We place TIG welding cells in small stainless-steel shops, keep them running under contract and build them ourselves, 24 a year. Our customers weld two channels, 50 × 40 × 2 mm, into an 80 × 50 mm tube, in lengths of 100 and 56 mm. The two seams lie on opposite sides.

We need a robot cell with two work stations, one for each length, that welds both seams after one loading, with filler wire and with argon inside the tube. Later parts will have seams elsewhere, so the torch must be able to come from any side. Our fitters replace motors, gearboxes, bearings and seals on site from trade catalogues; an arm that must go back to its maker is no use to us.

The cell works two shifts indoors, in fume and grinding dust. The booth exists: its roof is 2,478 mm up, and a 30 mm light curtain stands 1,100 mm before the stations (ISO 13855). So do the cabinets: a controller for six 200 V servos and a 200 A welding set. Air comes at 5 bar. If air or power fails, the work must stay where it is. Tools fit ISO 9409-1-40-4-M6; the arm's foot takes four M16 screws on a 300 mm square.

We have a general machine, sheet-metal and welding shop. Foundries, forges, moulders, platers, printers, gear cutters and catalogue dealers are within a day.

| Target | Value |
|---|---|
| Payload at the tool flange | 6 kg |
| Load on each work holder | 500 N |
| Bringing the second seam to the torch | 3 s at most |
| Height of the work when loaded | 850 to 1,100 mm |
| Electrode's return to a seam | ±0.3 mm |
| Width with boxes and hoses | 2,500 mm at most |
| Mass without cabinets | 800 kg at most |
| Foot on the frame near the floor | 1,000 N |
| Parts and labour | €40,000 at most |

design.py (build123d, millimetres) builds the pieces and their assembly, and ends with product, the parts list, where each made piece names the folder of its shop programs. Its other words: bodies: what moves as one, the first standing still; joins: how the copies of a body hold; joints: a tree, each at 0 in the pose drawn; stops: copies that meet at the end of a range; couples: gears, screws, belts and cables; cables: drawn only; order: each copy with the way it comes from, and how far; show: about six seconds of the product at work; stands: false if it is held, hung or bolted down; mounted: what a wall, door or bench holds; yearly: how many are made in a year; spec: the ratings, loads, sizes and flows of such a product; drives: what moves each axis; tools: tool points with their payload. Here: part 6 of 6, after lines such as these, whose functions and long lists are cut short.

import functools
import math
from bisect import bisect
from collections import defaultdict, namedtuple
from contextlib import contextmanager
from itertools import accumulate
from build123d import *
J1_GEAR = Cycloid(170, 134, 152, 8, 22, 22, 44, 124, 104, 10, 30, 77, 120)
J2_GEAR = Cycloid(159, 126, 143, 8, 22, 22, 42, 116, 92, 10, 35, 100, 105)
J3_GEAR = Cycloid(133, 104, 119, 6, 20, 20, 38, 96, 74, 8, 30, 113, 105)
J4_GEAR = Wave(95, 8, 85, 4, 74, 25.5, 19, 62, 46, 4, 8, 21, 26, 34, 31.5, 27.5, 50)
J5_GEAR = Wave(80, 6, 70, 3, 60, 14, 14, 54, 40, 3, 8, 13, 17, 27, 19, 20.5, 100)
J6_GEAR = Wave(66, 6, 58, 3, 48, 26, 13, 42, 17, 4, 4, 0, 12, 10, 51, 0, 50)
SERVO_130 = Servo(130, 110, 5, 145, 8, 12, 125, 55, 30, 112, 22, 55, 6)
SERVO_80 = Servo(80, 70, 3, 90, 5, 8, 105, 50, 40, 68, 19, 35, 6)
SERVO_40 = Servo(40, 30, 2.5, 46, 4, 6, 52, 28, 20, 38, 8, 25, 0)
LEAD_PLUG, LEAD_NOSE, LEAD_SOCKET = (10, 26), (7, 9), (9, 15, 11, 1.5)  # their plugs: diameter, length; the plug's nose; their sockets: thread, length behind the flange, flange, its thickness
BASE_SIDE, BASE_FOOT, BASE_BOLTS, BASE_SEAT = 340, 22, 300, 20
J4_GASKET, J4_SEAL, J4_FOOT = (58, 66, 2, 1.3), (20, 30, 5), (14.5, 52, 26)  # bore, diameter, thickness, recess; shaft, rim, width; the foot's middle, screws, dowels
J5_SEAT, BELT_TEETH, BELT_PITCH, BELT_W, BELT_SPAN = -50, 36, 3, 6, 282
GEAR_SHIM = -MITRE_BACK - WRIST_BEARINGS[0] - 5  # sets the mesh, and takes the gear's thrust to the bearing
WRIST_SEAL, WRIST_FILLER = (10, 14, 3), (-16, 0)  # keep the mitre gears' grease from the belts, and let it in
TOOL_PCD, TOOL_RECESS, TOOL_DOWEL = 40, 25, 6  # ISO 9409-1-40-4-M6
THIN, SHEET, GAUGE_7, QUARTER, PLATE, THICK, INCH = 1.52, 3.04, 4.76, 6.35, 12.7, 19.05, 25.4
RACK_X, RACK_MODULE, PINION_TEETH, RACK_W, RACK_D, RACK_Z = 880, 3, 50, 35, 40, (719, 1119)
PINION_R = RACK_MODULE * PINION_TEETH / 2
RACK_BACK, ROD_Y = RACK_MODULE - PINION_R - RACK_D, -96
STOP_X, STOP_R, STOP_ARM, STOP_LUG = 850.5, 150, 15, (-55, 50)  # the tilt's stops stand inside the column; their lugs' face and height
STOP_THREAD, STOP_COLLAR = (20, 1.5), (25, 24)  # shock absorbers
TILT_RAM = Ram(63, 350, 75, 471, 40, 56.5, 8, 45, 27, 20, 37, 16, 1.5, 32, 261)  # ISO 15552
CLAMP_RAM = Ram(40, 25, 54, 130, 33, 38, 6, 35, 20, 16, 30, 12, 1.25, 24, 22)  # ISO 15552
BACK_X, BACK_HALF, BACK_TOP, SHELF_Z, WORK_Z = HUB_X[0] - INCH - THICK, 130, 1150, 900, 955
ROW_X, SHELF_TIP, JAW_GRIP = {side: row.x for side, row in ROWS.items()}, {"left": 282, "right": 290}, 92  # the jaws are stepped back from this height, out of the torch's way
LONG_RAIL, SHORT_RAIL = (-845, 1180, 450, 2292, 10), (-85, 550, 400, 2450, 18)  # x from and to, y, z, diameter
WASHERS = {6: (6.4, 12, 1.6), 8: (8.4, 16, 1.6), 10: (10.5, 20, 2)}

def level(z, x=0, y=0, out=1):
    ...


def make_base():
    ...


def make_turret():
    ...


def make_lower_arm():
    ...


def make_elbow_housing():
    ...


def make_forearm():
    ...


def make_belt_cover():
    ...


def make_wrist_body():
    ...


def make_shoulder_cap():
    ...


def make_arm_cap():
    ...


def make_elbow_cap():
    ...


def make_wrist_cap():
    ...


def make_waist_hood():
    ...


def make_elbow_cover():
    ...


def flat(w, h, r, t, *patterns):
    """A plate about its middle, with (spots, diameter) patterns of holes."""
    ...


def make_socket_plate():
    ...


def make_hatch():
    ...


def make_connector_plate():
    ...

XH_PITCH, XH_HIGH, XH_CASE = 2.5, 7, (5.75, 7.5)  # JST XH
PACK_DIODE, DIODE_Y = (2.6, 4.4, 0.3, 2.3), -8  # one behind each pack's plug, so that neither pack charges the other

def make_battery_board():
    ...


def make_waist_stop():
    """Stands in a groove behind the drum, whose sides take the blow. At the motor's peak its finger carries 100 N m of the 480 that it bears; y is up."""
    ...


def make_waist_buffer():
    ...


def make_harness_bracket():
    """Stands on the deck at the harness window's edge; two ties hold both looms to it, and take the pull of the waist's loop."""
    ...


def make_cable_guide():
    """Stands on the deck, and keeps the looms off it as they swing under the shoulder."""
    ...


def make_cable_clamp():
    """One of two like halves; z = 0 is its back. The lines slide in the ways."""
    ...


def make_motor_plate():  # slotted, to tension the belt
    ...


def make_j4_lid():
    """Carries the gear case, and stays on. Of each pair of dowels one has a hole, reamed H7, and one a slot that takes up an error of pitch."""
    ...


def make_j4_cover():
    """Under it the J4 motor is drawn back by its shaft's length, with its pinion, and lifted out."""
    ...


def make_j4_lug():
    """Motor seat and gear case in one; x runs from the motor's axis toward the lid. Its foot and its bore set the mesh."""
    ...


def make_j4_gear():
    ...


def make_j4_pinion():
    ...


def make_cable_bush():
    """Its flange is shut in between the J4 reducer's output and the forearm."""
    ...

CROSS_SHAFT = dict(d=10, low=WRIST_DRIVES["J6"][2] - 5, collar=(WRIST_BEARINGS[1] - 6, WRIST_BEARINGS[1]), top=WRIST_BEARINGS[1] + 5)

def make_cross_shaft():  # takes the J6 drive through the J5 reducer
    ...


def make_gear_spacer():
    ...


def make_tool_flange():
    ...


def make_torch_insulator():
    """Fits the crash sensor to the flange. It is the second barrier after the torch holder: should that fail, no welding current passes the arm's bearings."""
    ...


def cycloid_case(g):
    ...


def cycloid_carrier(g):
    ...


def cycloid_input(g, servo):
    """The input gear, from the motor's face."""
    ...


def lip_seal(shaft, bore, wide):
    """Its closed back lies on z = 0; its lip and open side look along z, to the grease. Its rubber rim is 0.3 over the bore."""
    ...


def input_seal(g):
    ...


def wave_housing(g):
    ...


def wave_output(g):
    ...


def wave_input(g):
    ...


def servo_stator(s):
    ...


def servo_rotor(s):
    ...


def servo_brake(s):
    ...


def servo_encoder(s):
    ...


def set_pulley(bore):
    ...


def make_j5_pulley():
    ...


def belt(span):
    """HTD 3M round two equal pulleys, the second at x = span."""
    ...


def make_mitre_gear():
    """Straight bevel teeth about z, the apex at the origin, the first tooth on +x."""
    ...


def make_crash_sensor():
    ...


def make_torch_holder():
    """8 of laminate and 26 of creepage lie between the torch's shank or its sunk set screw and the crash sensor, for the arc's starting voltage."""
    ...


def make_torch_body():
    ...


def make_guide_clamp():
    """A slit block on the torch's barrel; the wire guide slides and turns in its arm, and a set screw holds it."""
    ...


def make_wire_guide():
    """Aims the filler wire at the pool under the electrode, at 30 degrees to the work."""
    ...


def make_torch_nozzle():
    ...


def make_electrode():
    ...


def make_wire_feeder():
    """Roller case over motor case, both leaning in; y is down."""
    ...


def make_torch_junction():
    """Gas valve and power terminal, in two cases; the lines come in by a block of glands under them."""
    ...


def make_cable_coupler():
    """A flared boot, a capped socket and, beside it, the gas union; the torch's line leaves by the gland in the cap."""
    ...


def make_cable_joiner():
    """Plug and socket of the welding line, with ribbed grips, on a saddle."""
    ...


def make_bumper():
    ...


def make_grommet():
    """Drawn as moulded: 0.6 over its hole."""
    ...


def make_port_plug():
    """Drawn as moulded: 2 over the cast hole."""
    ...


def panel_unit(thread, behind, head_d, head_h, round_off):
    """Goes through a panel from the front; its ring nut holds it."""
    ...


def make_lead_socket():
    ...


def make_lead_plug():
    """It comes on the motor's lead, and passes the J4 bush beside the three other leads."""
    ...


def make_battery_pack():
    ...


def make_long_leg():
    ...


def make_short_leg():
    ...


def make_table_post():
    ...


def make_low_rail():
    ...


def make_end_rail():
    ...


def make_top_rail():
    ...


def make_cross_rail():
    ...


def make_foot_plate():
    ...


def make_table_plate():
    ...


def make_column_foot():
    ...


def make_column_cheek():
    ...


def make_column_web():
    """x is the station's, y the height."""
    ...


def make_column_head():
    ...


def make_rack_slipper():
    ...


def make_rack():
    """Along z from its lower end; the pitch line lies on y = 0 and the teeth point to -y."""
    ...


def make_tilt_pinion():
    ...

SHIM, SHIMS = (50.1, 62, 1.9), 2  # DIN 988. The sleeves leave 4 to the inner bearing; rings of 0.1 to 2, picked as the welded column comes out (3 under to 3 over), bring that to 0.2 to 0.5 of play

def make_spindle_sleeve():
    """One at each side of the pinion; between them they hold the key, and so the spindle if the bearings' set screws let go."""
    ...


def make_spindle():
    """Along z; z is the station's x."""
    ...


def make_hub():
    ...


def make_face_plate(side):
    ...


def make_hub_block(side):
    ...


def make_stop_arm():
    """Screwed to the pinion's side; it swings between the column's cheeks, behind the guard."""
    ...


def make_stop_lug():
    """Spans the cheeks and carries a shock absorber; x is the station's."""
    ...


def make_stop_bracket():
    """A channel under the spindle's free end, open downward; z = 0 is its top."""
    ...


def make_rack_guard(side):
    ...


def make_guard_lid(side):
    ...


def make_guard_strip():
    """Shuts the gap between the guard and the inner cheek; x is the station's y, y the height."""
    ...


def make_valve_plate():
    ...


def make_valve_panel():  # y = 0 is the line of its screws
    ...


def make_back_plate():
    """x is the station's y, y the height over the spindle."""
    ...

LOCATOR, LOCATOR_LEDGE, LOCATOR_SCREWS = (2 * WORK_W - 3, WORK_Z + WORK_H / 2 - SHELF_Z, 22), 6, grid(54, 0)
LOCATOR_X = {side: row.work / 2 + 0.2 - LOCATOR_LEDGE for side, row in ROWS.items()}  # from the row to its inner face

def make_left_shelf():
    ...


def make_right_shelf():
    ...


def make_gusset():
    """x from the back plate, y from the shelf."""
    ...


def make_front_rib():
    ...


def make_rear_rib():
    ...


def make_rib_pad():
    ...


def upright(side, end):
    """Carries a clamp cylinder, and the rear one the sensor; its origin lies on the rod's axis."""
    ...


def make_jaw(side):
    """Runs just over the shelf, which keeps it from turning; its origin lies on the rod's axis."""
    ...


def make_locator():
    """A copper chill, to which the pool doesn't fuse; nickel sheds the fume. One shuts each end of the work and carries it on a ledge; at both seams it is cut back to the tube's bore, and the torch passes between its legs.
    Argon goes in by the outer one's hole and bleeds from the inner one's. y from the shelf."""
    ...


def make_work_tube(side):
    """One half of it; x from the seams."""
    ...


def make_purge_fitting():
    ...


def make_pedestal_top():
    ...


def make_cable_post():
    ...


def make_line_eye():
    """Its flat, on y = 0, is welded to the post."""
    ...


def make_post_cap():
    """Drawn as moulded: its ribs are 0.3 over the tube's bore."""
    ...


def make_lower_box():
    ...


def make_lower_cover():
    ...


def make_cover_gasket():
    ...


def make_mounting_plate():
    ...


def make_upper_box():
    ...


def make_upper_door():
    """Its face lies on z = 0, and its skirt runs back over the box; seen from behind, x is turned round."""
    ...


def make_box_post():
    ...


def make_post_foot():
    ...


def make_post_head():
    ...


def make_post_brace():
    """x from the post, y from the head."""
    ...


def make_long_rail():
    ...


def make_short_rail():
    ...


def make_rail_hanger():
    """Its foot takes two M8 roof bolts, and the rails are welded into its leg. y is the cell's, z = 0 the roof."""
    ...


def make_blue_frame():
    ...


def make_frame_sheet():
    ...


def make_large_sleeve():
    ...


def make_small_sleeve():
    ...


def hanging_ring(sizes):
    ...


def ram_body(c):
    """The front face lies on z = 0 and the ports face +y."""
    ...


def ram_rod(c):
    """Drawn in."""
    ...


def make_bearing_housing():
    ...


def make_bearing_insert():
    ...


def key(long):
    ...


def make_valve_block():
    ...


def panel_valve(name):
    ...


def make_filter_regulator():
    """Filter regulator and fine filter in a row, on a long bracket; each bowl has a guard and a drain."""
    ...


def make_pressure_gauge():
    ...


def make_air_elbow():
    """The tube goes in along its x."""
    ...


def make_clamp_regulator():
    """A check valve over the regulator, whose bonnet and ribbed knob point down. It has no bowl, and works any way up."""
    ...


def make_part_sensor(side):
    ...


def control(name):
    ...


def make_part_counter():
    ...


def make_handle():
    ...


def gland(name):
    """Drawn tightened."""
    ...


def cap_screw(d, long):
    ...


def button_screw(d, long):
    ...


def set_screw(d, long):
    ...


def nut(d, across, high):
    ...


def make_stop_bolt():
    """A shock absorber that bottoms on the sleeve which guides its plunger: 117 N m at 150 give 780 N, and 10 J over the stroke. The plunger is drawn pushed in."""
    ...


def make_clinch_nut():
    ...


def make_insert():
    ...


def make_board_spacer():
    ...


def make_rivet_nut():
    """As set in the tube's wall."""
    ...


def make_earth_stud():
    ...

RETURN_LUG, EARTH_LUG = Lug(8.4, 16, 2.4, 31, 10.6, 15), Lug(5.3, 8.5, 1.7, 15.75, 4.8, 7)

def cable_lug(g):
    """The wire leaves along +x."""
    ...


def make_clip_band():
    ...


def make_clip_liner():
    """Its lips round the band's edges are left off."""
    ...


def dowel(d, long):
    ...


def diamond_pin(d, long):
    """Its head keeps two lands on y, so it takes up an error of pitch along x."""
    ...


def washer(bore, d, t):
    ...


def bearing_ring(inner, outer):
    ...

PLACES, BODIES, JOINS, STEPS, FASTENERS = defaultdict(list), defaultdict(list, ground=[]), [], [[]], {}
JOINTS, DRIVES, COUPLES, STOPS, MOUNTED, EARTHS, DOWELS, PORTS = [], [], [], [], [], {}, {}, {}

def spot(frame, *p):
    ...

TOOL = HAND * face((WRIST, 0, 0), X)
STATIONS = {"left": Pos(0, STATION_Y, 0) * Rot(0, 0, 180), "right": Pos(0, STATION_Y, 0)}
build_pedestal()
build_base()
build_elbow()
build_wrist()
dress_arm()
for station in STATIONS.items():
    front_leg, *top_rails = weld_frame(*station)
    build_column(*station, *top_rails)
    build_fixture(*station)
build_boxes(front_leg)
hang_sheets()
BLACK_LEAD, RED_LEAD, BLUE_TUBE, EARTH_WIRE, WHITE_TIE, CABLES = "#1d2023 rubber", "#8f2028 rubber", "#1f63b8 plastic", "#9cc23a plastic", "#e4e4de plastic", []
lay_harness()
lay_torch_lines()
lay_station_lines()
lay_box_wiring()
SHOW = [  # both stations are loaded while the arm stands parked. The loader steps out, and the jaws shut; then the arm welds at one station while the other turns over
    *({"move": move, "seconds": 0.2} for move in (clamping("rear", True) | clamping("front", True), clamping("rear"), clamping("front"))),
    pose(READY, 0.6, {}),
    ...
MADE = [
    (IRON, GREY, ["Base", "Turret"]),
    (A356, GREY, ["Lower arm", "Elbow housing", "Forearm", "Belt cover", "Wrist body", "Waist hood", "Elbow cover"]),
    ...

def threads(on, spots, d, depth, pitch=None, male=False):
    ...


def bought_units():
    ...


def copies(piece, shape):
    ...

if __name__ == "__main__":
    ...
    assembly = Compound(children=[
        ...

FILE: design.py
        *copies("Pedestal top", make_pedestal_top()),  # Pedestal top
        *copies("Cable post", make_cable_post()),  # Cable post
        *copies("Line eye", make_line_eye()),  # Line eye
        *copies("Post cap", make_post_cap()),  # Post cap
        *copies("Base", make_base()),  # Base
        *copies("Connector plate", make_connector_plate()),  # Connector plate
        *copies("Arm socket", panel_unit(36, 24, 44, 26, 1)),  # Arm socket
        *copies("Socket nut", nut(36, 42, 5)),  # Socket nut
        *copies("Signal socket", panel_unit(28, 24, 36, 26, 1)),  # Signal socket
        *copies("Signal nut", nut(28, 33, 5)),  # Signal nut
        *copies("Board spacer", make_board_spacer()),  # Board spacer
        *copies("Battery board", make_battery_board()),  # Battery board
        *copies("Board plug", flat(*XH_CASE, 0.5, XH_HIGH)),  # Board plug
        *copies("Pack diode", flat(*PACK_DIODE)),  # Pack diode
        *copies("Battery pack", make_battery_pack()),  # Battery pack
        *copies("J1 reducer case", cycloid_case(J1_GEAR)),  # J1 reducer case
        *copies("J1 reducer carrier", cycloid_carrier(J1_GEAR)),  # J1 reducer carrier
        *copies("Turret", make_turret()),  # Turret
        *copies("Waist stop", make_waist_stop()),  # Waist stop
        *copies("Waist buffer", make_waist_buffer()),  # Waist buffer
        *copies("Harness bracket", make_harness_bracket()),  # Harness bracket
        *copies("Input seal 30", input_seal(J1_GEAR)),  # Input seal 30
        *copies("Servo 80 stator", servo_stator(SERVO_80)),  # Servo 80 stator
        *copies("Servo 80 rotor", servo_rotor(SERVO_80)),  # Servo 80 rotor
        *copies("Servo 80 brake", servo_brake(SERVO_80)),  # Servo 80 brake
        *copies("Servo 80 encoder", servo_encoder(SERVO_80)),  # Servo 80 encoder
        *copies("J1 input gear", cycloid_input(J1_GEAR, SERVO_80)),  # J1 input gear
        *copies("Waist hood", make_waist_hood()),  # Waist hood
        *copies("Grommet", make_grommet()),  # Grommet
        *copies("Cable guide", make_cable_guide()),  # Cable guide
        *copies("Hatch", make_hatch()),  # Hatch
        *copies("Bumper", make_bumper()),  # Bumper
        *copies("J2 reducer case", cycloid_case(J2_GEAR)),  # J2 reducer case
        *copies("J2 reducer carrier", cycloid_carrier(J2_GEAR)),  # J2 reducer carrier
        *copies("Input seal 35", input_seal(J2_GEAR)),  # Input seal 35
        *copies("Servo 130 stator", servo_stator(SERVO_130)),  # Servo 130 stator
        *copies("Servo 130 rotor", servo_rotor(SERVO_130)),  # Servo 130 rotor
        *copies("Servo 130 brake", servo_brake(SERVO_130)),  # Servo 130 brake
        *copies("Servo 130 encoder", servo_encoder(SERVO_130)),  # Servo 130 encoder
        *copies("J2 input gear", cycloid_input(J2_GEAR, SERVO_130)),  # J2 input gear
        *copies("Lower arm", make_lower_arm()),  # Lower arm
        *copies("Washer M10", washer(*WASHERS[10])),  # Washer M10
        *copies("Elbow housing", make_elbow_housing()),  # Elbow housing
        *copies("J3 reducer case", cycloid_case(J3_GEAR)),  # J3 reducer case
        *copies("J3 reducer carrier", cycloid_carrier(J3_GEAR)),  # J3 reducer carrier
        *copies("J3 input gear", cycloid_input(J3_GEAR, SERVO_80)),  # J3 input gear
        *copies("J4 reducer housing", wave_housing(J4_GEAR)),  # J4 reducer housing
        *copies("J4 reducer output", wave_output(J4_GEAR)),  # J4 reducer output
        *copies("J4 reducer input", wave_input(J4_GEAR)),  # J4 reducer input
        *copies("J4 gear", make_j4_gear()),  # J4 gear
        *copies("J4 lid", make_j4_lid()),  # J4 lid
        *copies("J4 cover", make_j4_cover()),  # J4 cover
        *copies("J4 lug", make_j4_lug()),  # J4 lug
        *copies("J4 seal", lip_seal(*J4_SEAL)),  # J4 seal
        *copies("J4 gasket", washer(*J4_GASKET[:3])),  # J4 gasket
        *copies("Servo 40 stator", servo_stator(SERVO_40)),  # Servo 40 stator
        *copies("Servo 40 rotor", servo_rotor(SERVO_40)),  # Servo 40 rotor
        *copies("Servo 40 brake", servo_brake(SERVO_40)),  # Servo 40 brake
        *copies("Servo 40 encoder", servo_encoder(SERVO_40)),  # Servo 40 encoder
        *copies("J4 pinion", make_j4_pinion()),  # J4 pinion
        *copies("Washer M8", washer(*WASHERS[8])),  # Washer M8
        *copies("Cable bush", make_cable_bush()),  # Cable bush
        *copies("Forearm", make_forearm()),  # Forearm
        *copies("Port plug", make_port_plug()),  # Port plug
        *copies("J5 reducer housing", wave_housing(J5_GEAR)),  # J5 reducer housing
        *copies("J5 reducer output", wave_output(J5_GEAR)),  # J5 reducer output
        *copies("J5 reducer input", wave_input(J5_GEAR)),  # J5 reducer input
        *copies("Wrist body", make_wrist_body()),  # Wrist body
        *copies("Wrist seal", lip_seal(*WRIST_SEAL)),  # Wrist seal
        *copies("Wrist bearing outer ring", bearing_ring(12.9, 19)),  # Wrist bearing outer ring
        *copies("Wrist bearing inner ring", bearing_ring(10, 12.9)),  # Wrist bearing inner ring
        *copies("Cross shaft", make_cross_shaft()),  # Cross shaft
        *copies("Mitre gear", make_mitre_gear()),  # Mitre gear
        *copies("Gear shim", washer(CROSS_SHAFT["d"] + 0.1, 12.5, GEAR_SHIM)),  # Gear shim
        *copies("Gear spacer", make_gear_spacer()),  # Gear spacer
        *copies("Wrist cap", make_wrist_cap()),  # Wrist cap
        *copies("J6 reducer housing", wave_housing(J6_GEAR)),  # J6 reducer housing
        *copies("J6 reducer output", wave_output(J6_GEAR)),  # J6 reducer output
        *copies("J6 reducer input", wave_input(J6_GEAR)),  # J6 reducer input
        *copies("Tool flange", make_tool_flange()),  # Tool flange
        *copies("Motor plate", make_motor_plate()),  # Motor plate
        *copies("Motor pulley", set_pulley(SERVO_40.shaft)),  # Motor pulley
        *copies("J5 pulley", make_j5_pulley()),  # J5 pulley
        *copies("J5 belt", belt(BELT_SPAN)),  # J5 belt
        *copies("J6 pulley", set_pulley(CROSS_SHAFT["d"])),  # J6 pulley
        *copies("J6 belt", belt(BELT_SPAN)),  # J6 belt
        *copies("Belt cover", make_belt_cover()),  # Belt cover
        *copies("Shoulder cap", make_shoulder_cap()),  # Shoulder cap
        *copies("Arm cap", make_arm_cap()),  # Arm cap
        *copies("Cable coupler", make_cable_coupler()),  # Cable coupler
        *copies("Cable joiner", make_cable_joiner()),  # Cable joiner
        *copies("Cable clamp", make_cable_clamp()),  # Cable clamp
        *copies("Elbow cap", make_elbow_cap()),  # Elbow cap
        *copies("Elbow cover", make_elbow_cover()),  # Elbow cover
        *copies("Socket plate", make_socket_plate()),  # Socket plate
        *copies("Lead socket", make_lead_socket()),  # Lead socket
        *copies("Lead nut", nut(LEAD_SOCKET[0], 11, 2)),  # Lead nut
        *copies("Lead plug", make_lead_plug()),  # Lead plug
        *copies("Wire feeder", make_wire_feeder()),  # Wire feeder
        *copies("Torch junction", make_torch_junction()),  # Torch junction
        *copies("Dowel", dowel(TOOL_DOWEL, 12)),  # Dowel
        *copies("Dowel 4x12", dowel(4, 12)),  # Dowel 4x12
        *copies("Dowel 10x24", dowel(10, 24)),  # Dowel 10x24
        *copies("Dowel 10x30", dowel(10, 30)),  # Dowel 10x30
        *copies("Diamond pin", diamond_pin(10, 30)),  # Diamond pin
        *copies("Diamond pin 8x24", diamond_pin(8, 24)),  # Diamond pin 8x24
        *copies("Diamond pin 10x24", diamond_pin(10, 24)),  # Diamond pin 10x24
        *copies("Torch insulator", make_torch_insulator()),  # Torch insulator
        *copies("Insert M4", make_insert()),  # Insert M4
        *copies("Washer M6", washer(*WASHERS[6])),  # Washer M6
        *copies("Crash sensor", make_crash_sensor()),  # Crash sensor
        *copies("Torch holder", make_torch_holder()),  # Torch holder
        *copies("Torch body", make_torch_body()),  # Torch body
        *copies("Electrode", make_electrode()),  # Electrode
        *copies("Torch nozzle", make_torch_nozzle()),  # Torch nozzle
        *copies("Wire guide", make_wire_guide()),  # Wire guide
        *copies("Guide clamp", make_guide_clamp()),  # Guide clamp
        *copies("Long leg", make_long_leg()),  # Long leg
        *copies("Low rail", make_low_rail()),  # Low rail
        *copies("Table post", make_table_post()),  # Table post
        *copies("Top rail", make_top_rail()),  # Top rail
        *copies("Short leg", make_short_leg()),  # Short leg
        *copies("Foot plate", make_foot_plate()),  # Foot plate
        *copies("End rail", make_end_rail()),  # End rail
        *copies("Cross rail", make_cross_rail()),  # Cross rail
        *copies("Table plate", make_table_plate()),  # Table plate
        *copies("Column foot", make_column_foot()),  # Column foot
        *copies("Column cheek", make_column_cheek()),  # Column cheek
        *copies("Column web", make_column_web()),  # Column web
        *copies("Column head", make_column_head()),  # Column head
        *copies("Stop bracket", make_stop_bracket()),  # Stop bracket
        *copies("Stop lug", make_stop_lug()),  # Stop lug
        *copies("Valve plate", make_valve_plate()),  # Valve plate
        *copies("Valve block", make_valve_block()),  # Valve block
        *copies("Rack slipper", make_rack_slipper()),  # Rack slipper
        *copies("Rack", make_rack()),  # Rack
        *copies("Tilt cylinder", ram_body(TILT_RAM)),  # Tilt cylinder
        *copies("Tilt cylinder rod", ram_rod(TILT_RAM)),  # Tilt cylinder rod
        *copies("Rod nut", nut(16, 24, 8)),  # Rod nut
        *copies("Tilt pinion", make_tilt_pinion()),  # Tilt pinion
        *copies("Spindle", make_spindle()),  # Spindle
        *copies("Spindle sleeve", make_spindle_sleeve()),  # Spindle sleeve
        *copies("Spindle shim", washer(*SHIM)),  # Spindle shim
        *copies("Key 14x9x50", key(50)),  # Key 14x9x50
        *copies("Spindle bearing housing", make_bearing_housing()),  # Spindle bearing housing
        *copies("Spindle bearing insert", make_bearing_insert()),  # Spindle bearing insert
        *copies("Key 14x9x70", key(70)),  # Key 14x9x70
        *copies("Hub", make_hub()),  # Hub
        *copies("Face plate", make_face_plate("left")),  # Face plate
        *copies("Right face plate", make_face_plate("right")),  # Right face plate
        *copies("Hub block", make_hub_block("left")),  # Hub block
        *copies("Right hub block", make_hub_block("right")),  # Right hub block
        *copies("Stop nut", nut(STOP_THREAD[0], 30, 10)),  # Stop nut
        *copies("Stop bolt", make_stop_bolt()),  # Stop bolt
        *copies("Stop arm", make_stop_arm()),  # Stop arm
        *copies("Rack guard", make_rack_guard("left")),  # Rack guard
        *copies("Right rack guard", make_rack_guard("right")),  # Right rack guard
        *copies("Guard strip", make_guard_strip()),  # Guard strip
        *copies("Guard lid", make_guard_lid("left")),  # Guard lid
        *copies("Right guard lid", make_guard_lid("right")),  # Right guard lid
        *copies("Rivet nut", make_rivet_nut()),  # Rivet nut
        *copies("Valve panel", make_valve_panel()),  # Valve panel
        *copies("Dump valve", panel_valve("Dump valve")),  # Dump valve
        *copies("Purge valve", panel_valve("Purge valve")),  # Purge valve
        *copies("Filter regulator", make_filter_regulator()),  # Filter regulator
        *copies("Pressure gauge", make_pressure_gauge()),  # Pressure gauge
        *copies("Air elbow", make_air_elbow()),  # Air elbow
        *copies("Back plate", make_back_plate()),  # Back plate
        *copies("Left shelf", make_left_shelf()),  # Left shelf
        *copies("Rear rib", make_rear_rib()),  # Rear rib
        *copies("Rib pad", make_rib_pad()),  # Rib pad
        *copies("Front rib", make_front_rib()),  # Front rib
        *copies("Front upright", upright("left", "front")),  # Front upright
        *copies("Right front upright", upright("right", "front")),  # Right front upright
        *copies("Rear upright", upright("left", "rear")),  # Rear upright
        *copies("Right rear upright", upright("right", "rear")),  # Right rear upright
        *copies("Clamp regulator", make_clamp_regulator()),  # Clamp regulator
        *copies("Clamp cylinder", ram_body(CLAMP_RAM)),  # Clamp cylinder
        *copies("Clamp cylinder rod", ram_rod(CLAMP_RAM)),  # Clamp cylinder rod
        *copies("Jaw", make_jaw("left")),  # Jaw
        *copies("Right jaw", make_jaw("right")),  # Right jaw
        *copies("Return lug", cable_lug(RETURN_LUG)),  # Return lug
        *copies("Return clip band", make_clip_band()),  # Return clip band
        *copies("Return clip liner", make_clip_liner()),  # Return clip liner
        *copies("Locator", make_locator()),  # Locator
        *copies("Purge fitting", make_purge_fitting()),  # Purge fitting
        *copies("Work tube", make_work_tube("left")),  # Work tube
        *copies("Right work tube", make_work_tube("right")),  # Right work tube
        *copies("Part sensor", make_part_sensor("left")),  # Part sensor
        *copies("Right part sensor", make_part_sensor("right")),  # Right part sensor
        *copies("Right shelf", make_right_shelf()),  # Right shelf
        *copies("Gusset", make_gusset()),  # Gusset
        *copies("Lower box", make_lower_box()),  # Lower box
        *copies("Clinch nut", make_clinch_nut()),  # Clinch nut
        *copies("Earth stud", make_earth_stud()),  # Earth stud
        *copies("Earth lug", cable_lug(EARTH_LUG)),  # Earth lug
        *copies("Earth nut", nut(5, 8, 4.7)),  # Earth nut
        *copies("Mounting plate", make_mounting_plate()),  # Mounting plate
        *copies("Gland", gland("Gland")),  # Gland
        *copies("Cord gland", gland("Cord gland")),  # Cord gland
        *copies("Conduit gland", gland("Conduit gland")),  # Conduit gland
        *copies("Conduit nut", nut(40, 50, 5)),  # Conduit nut
        *copies("Gland nut", nut(25, 32, 5)),  # Gland nut

        *copies("Power supply", control("Power supply")),  # Power supply
        *copies("PLC", control("PLC")),  # PLC
        *copies("Safety relay", control("Safety relay")),  # Safety relay
        *copies("Terminal row", control("Terminal row")),  # Terminal row
        *copies("Lower cover", make_lower_cover()),  # Lower cover
        *copies("Cover gasket", make_cover_gasket()),  # Cover gasket
        *copies("Box post", make_box_post()),  # Box post
        *copies("Post foot", make_post_foot()),  # Post foot
        *copies("Post head", make_post_head()),  # Post head
        *copies("Post brace", make_post_brace()),  # Post brace
        *copies("Upper box", make_upper_box()),  # Upper box
        *copies("Upper door", make_upper_door()),  # Upper door
        *copies("Part counter", make_part_counter()),  # Part counter
        *copies("Red lamp", panel_unit(22, 40, 30, 22, 8)),  # Red lamp
        *copies("Button nut", nut(22, 28, 5)),  # Button nut
        *copies("Push button", panel_unit(22, 40, 30, 14, 2)),  # Push button
        *copies("Stop button", panel_unit(22, 40, 42, 30, 8)),  # Stop button
        *copies("Handle", make_handle()),  # Handle
        *copies("Long rail", make_long_rail()),  # Long rail
        *copies("Blue frame", make_blue_frame()),  # Blue frame
        *copies("Frame sheet", make_frame_sheet()),  # Frame sheet
        *copies("Long rail ring", hanging_ring(LONG_RAIL)),  # Long rail ring
        *copies("Small sleeve", make_small_sleeve()),  # Small sleeve
        *copies("Short rail", make_short_rail()),  # Short rail
        *copies("Rail hanger", make_rail_hanger()),  # Rail hanger
        *copies("Large sleeve", make_large_sleeve()),  # Large sleeve
        *copies("Short rail ring", hanging_ring(SHORT_RAIL)),  # Short rail ring
        *copies("Button screw M3x5", button_screw(3, 5)),  # Button screw M3x5
        *copies("Button screw M3x6", button_screw(3, 6)),  # Button screw M3x6
        *copies("Button screw M3x8", button_screw(3, 8)),  # Button screw M3x8
        *copies("Button screw M4x8", button_screw(4, 8)),  # Button screw M4x8
        *copies("Button screw M4x10", button_screw(4, 10)),  # Button screw M4x10
        *copies("Button screw M4x12", button_screw(4, 12)),  # Button screw M4x12
        *copies("Button screw M5x10", button_screw(5, 10)),  # Button screw M5x10
        *copies("Button screw M5x12", button_screw(5, 12)),  # Button screw M5x12
        *copies("Button screw M5x16", button_screw(5, 16)),  # Button screw M5x16
        *copies("Button screw M6x12", button_screw(6, 12)),  # Button screw M6x12
        *copies("Button screw M6x16", button_screw(6, 16)),  # Button screw M6x16
        *copies("Screw M3x10", cap_screw(3, 10)),  # Screw M3x10
        *copies("Screw M3x12", cap_screw(3, 12)),  # Screw M3x12
        *copies("Screw M3x14", cap_screw(3, 14)),  # Screw M3x14
        *copies("Screw M4x10", cap_screw(4, 10)),  # Screw M4x10
        *copies("Screw M4x12", cap_screw(4, 12)),  # Screw M4x12
        *copies("Screw M4x16", cap_screw(4, 16)),  # Screw M4x16
        *copies("Screw M4x20", cap_screw(4, 20)),  # Screw M4x20
        *copies("Screw M5x10", cap_screw(5, 10)),  # Screw M5x10
        *copies("Screw M5x14", cap_screw(5, 14)),  # Screw M5x14
        *copies("Screw M5x16", cap_screw(5, 16)),  # Screw M5x16
        *copies("Screw M5x40", cap_screw(5, 40)),  # Screw M5x40
        *copies("Screw M5x90", cap_screw(5, 90)),  # Screw M5x90
        *copies("Screw M5x20", cap_screw(5, 20)),  # Screw M5x20
        *copies("Screw M5x55", cap_screw(5, 55)),  # Screw M5x55
        *copies("Screw M6x8", cap_screw(6, 8)),  # Screw M6x8
        *copies("Screw M6x16", cap_screw(6, 16)),  # Screw M6x16
        *copies("Screw M6x20", cap_screw(6, 20)),  # Screw M6x20
        *copies("Screw M6x25", cap_screw(6, 25)),  # Screw M6x25
        *copies("Screw M6x30", cap_screw(6, 30)),  # Screw M6x30
        *copies("Screw M6x60", cap_screw(6, 60)),  # Screw M6x60
        *copies("Screw M8x12", cap_screw(8, 12)),  # Screw M8x12
        *copies("Screw M8x16", cap_screw(8, 16)),  # Screw M8x16
        *copies("Screw M8x25", cap_screw(8, 25)),  # Screw M8x25
        *copies("Screw M8x30", cap_screw(8, 30)),  # Screw M8x30
        *copies("Screw M8x35", cap_screw(8, 35)),  # Screw M8x35
        *copies("Screw M10x25", cap_screw(10, 25)),  # Screw M10x25
        *copies("Screw M10x40", cap_screw(10, 40)),  # Screw M10x40
        *copies("Screw M10x45", cap_screw(10, 45)),  # Screw M10x45
        *copies("Screw M12x40", cap_screw(12, 40)),  # Screw M12x40
        *copies("Screw M14x35", cap_screw(14, 35)),  # Screw M14x35
        *copies("Screw M16x40", cap_screw(16, 40)),  # Screw M16x40
        *copies("Set screw M4x6", set_screw(4, 6)),  # Set screw M4x6
        *copies("Set screw M4x10", set_screw(4, 10)),  # Set screw M4x10
        *copies("Set screw M6x8", set_screw(6, 8)),  # Set screw M6x8
        *copies("Set screw M8x8", set_screw(8, 8)),  # Set screw M8x8
        *copies("Set screw M8x12", set_screw(8, 12)),  # Set screw M8x12
        *copies("Set screw M8x16", set_screw(8, 16)),  # Set screw M8x16
        *copies("Set screw M10x10", set_screw(10, 10)),  # Set screw M10x10
    ])

PIECES = {name: {"folder": name.lower().replace(" ", "_"), "material": material, "finish": finish} for material, finish, names in MADE for name in names}
PIECES["Stop lug"]["threads"] = threads(level(PLATE), [(STOP_X, 0)], STOP_THREAD[0], PLATE, STOP_THREAD[1])
PIECES["Rack"]["threads"] = threads(level(RACK_Z[1] - RACK_Z[0]), [(0, -ROD_Y - PINION_R)], TILT_RAM.thread, 28, TILT_RAM.pitch)
PIECES["Jaw"]["threads"] = PIECES["Right jaw"]["threads"] = threads(level(0, out=-1), [(0, 0)], CLAMP_RAM.thread, CLAMP_RAM.thread_l, CLAMP_RAM.pitch)

product = {
    "name": "Two-station TIG welding robot cell",
    "yearly": 24,
    "pieces": PIECES | bought_units() | {name: {"bought": standard, "finish": "blackened steel" if name.startswith("S") else "zinc steel"} for name, standard in FASTENERS.items()},
    "bodies": dict(BODIES),
    # Screws on moving links and the jaws' threads go in with threadlocker; grease plugs and the cycloidal reducers' faces with sealant. Neither is drawn
    # Cap screws are of class 12.9, on hardened washers in aluminium. The pins in reducers and tool flange (m6) and the wrist bearings' inner rings (on j5) are tight by a few microns, and are drawn at their nominal size
    "joins": JOINS,
    "joints": JOINTS,
    "stops": STOPS,
    "couples": COUPLES,
    "drives": DRIVES,
    "tools": [{"on": "Tool flange-1", "at": spot(TOOL, 0, 0, 0), "payload_kg": 6}],
    # Supply. The robot's controller and the welding set stand in cabinets of their own, and are left out.
    # 200 V servo stages, the base's large socket (23 A a pole), black harness: J1 and J3 (750 W, 13 A peak), J2 (1 kW, 18 A), J4 to J6 (100 W, 3.5 A, by the elbow's sockets); its 24 V, 4 A pair lifts the six brakes.
    # Its earth core goes to each motor, and by wires of their own to the connector plate, base, pedestal and lower arm.
    # 5 V, 1 A and serial lines, the small socket, red harness: six absolute encoders, which keep their count on the 3.6 V cells through the battery board.
    # 24 V, 3 A in the same harness, then the red line up the lower arm, to the torch junction: gas valve and wire feeder (40 W). The crash sensor works an isolating relay there, and its lead's screen earths its case.
    # Welding set, 200 A and argon: thick line to the coupler, junction and torch; back through the work, the rear jaw and its lug. Filler wire: feeder, torch, wire guide. Root gas: purge valve, outer locator, work, inner locator's bleed.
    # 230 V, 2 A by the lower box's cord gland and the terminal row's breaker to the 24 V, 5 A supply, for PLC and safety relay. Box and cover have an earth stud each.
    # PLC, 25 of 32 inputs: 12 reed switches, 2 part sensors, 4 buttons, start, 4 from the controller, 2 from the safety relay. 22 of 24 outputs: 14 valve coils, 2 purge valves, lamp, counter, 4 to the controller.
    # The stop button, the booth's doors and its light curtain trip the safety relay. At once the controller brakes the arm on its servos, the arc ends, and both stations lose their valves' and dump valves' 24 V.
    # 0.3 s later the relay's delayed output drops the servo contactors, and the brakes set. The crash sensor stops the controller.
    # Nothing parts the stations, so the curtain is never muted, and both are loaded while all stands. It spans the booth's front 1100 before the frames: the torch reaches 440, and a stop in 0.3 s needs 610 more (ISO 13855).
    # It is reset, and the cycle started, by a button outside it that has the whole cell in view; the upper box's buttons only book each station in or out. Curtain, doors and that button belong to the booth, and share one lead
    # Air, 5 bar: right filter regulator, and by the conduit the left one; dump valves; valve blocks; blue tubes to the tilt cylinders, black ones to the clamps, the front ones at 3 bar.
    # Without current the dump valve vents the supply, and each 5/3 valve centres and vents both pilot lines: the checks shut, the tilt stands where it is, and shut jaws keep the work.
    # A bundle is drawn as one cable, and its branches end on it
    "cables": CABLES,
    "order": STEPS[0],
    "show": SHOW,
    "stands": False,
    "mounted": MOUNTED,  # the foot plates are anchored to the floor, and the rails' hangers bolted to the booth's roof; anchors, bolts and booth are left out
    "spec": {"grams": 620000,
             "mates": [["Base-1", f"holes {BASE_BOLTS}"], ["Tool flange-1", f"PCD {TOOL_PCD}"]],
             "loads": [{"on": f"{side.title()} shelf-1", "newtons": 500} for side in STATIONS],
             "flows": [{"of": "argon", "bar": 0.1, "bore": 3, **{end: spot(s, ROW_X[side] + k * (LOCATOR_X[side] + LOCATOR[2] + out), 0, WORK_Z) for end, k, out in (("in", 1, 18), ("out", -1, -2))}} for side, s in STATIONS.items()]},
}
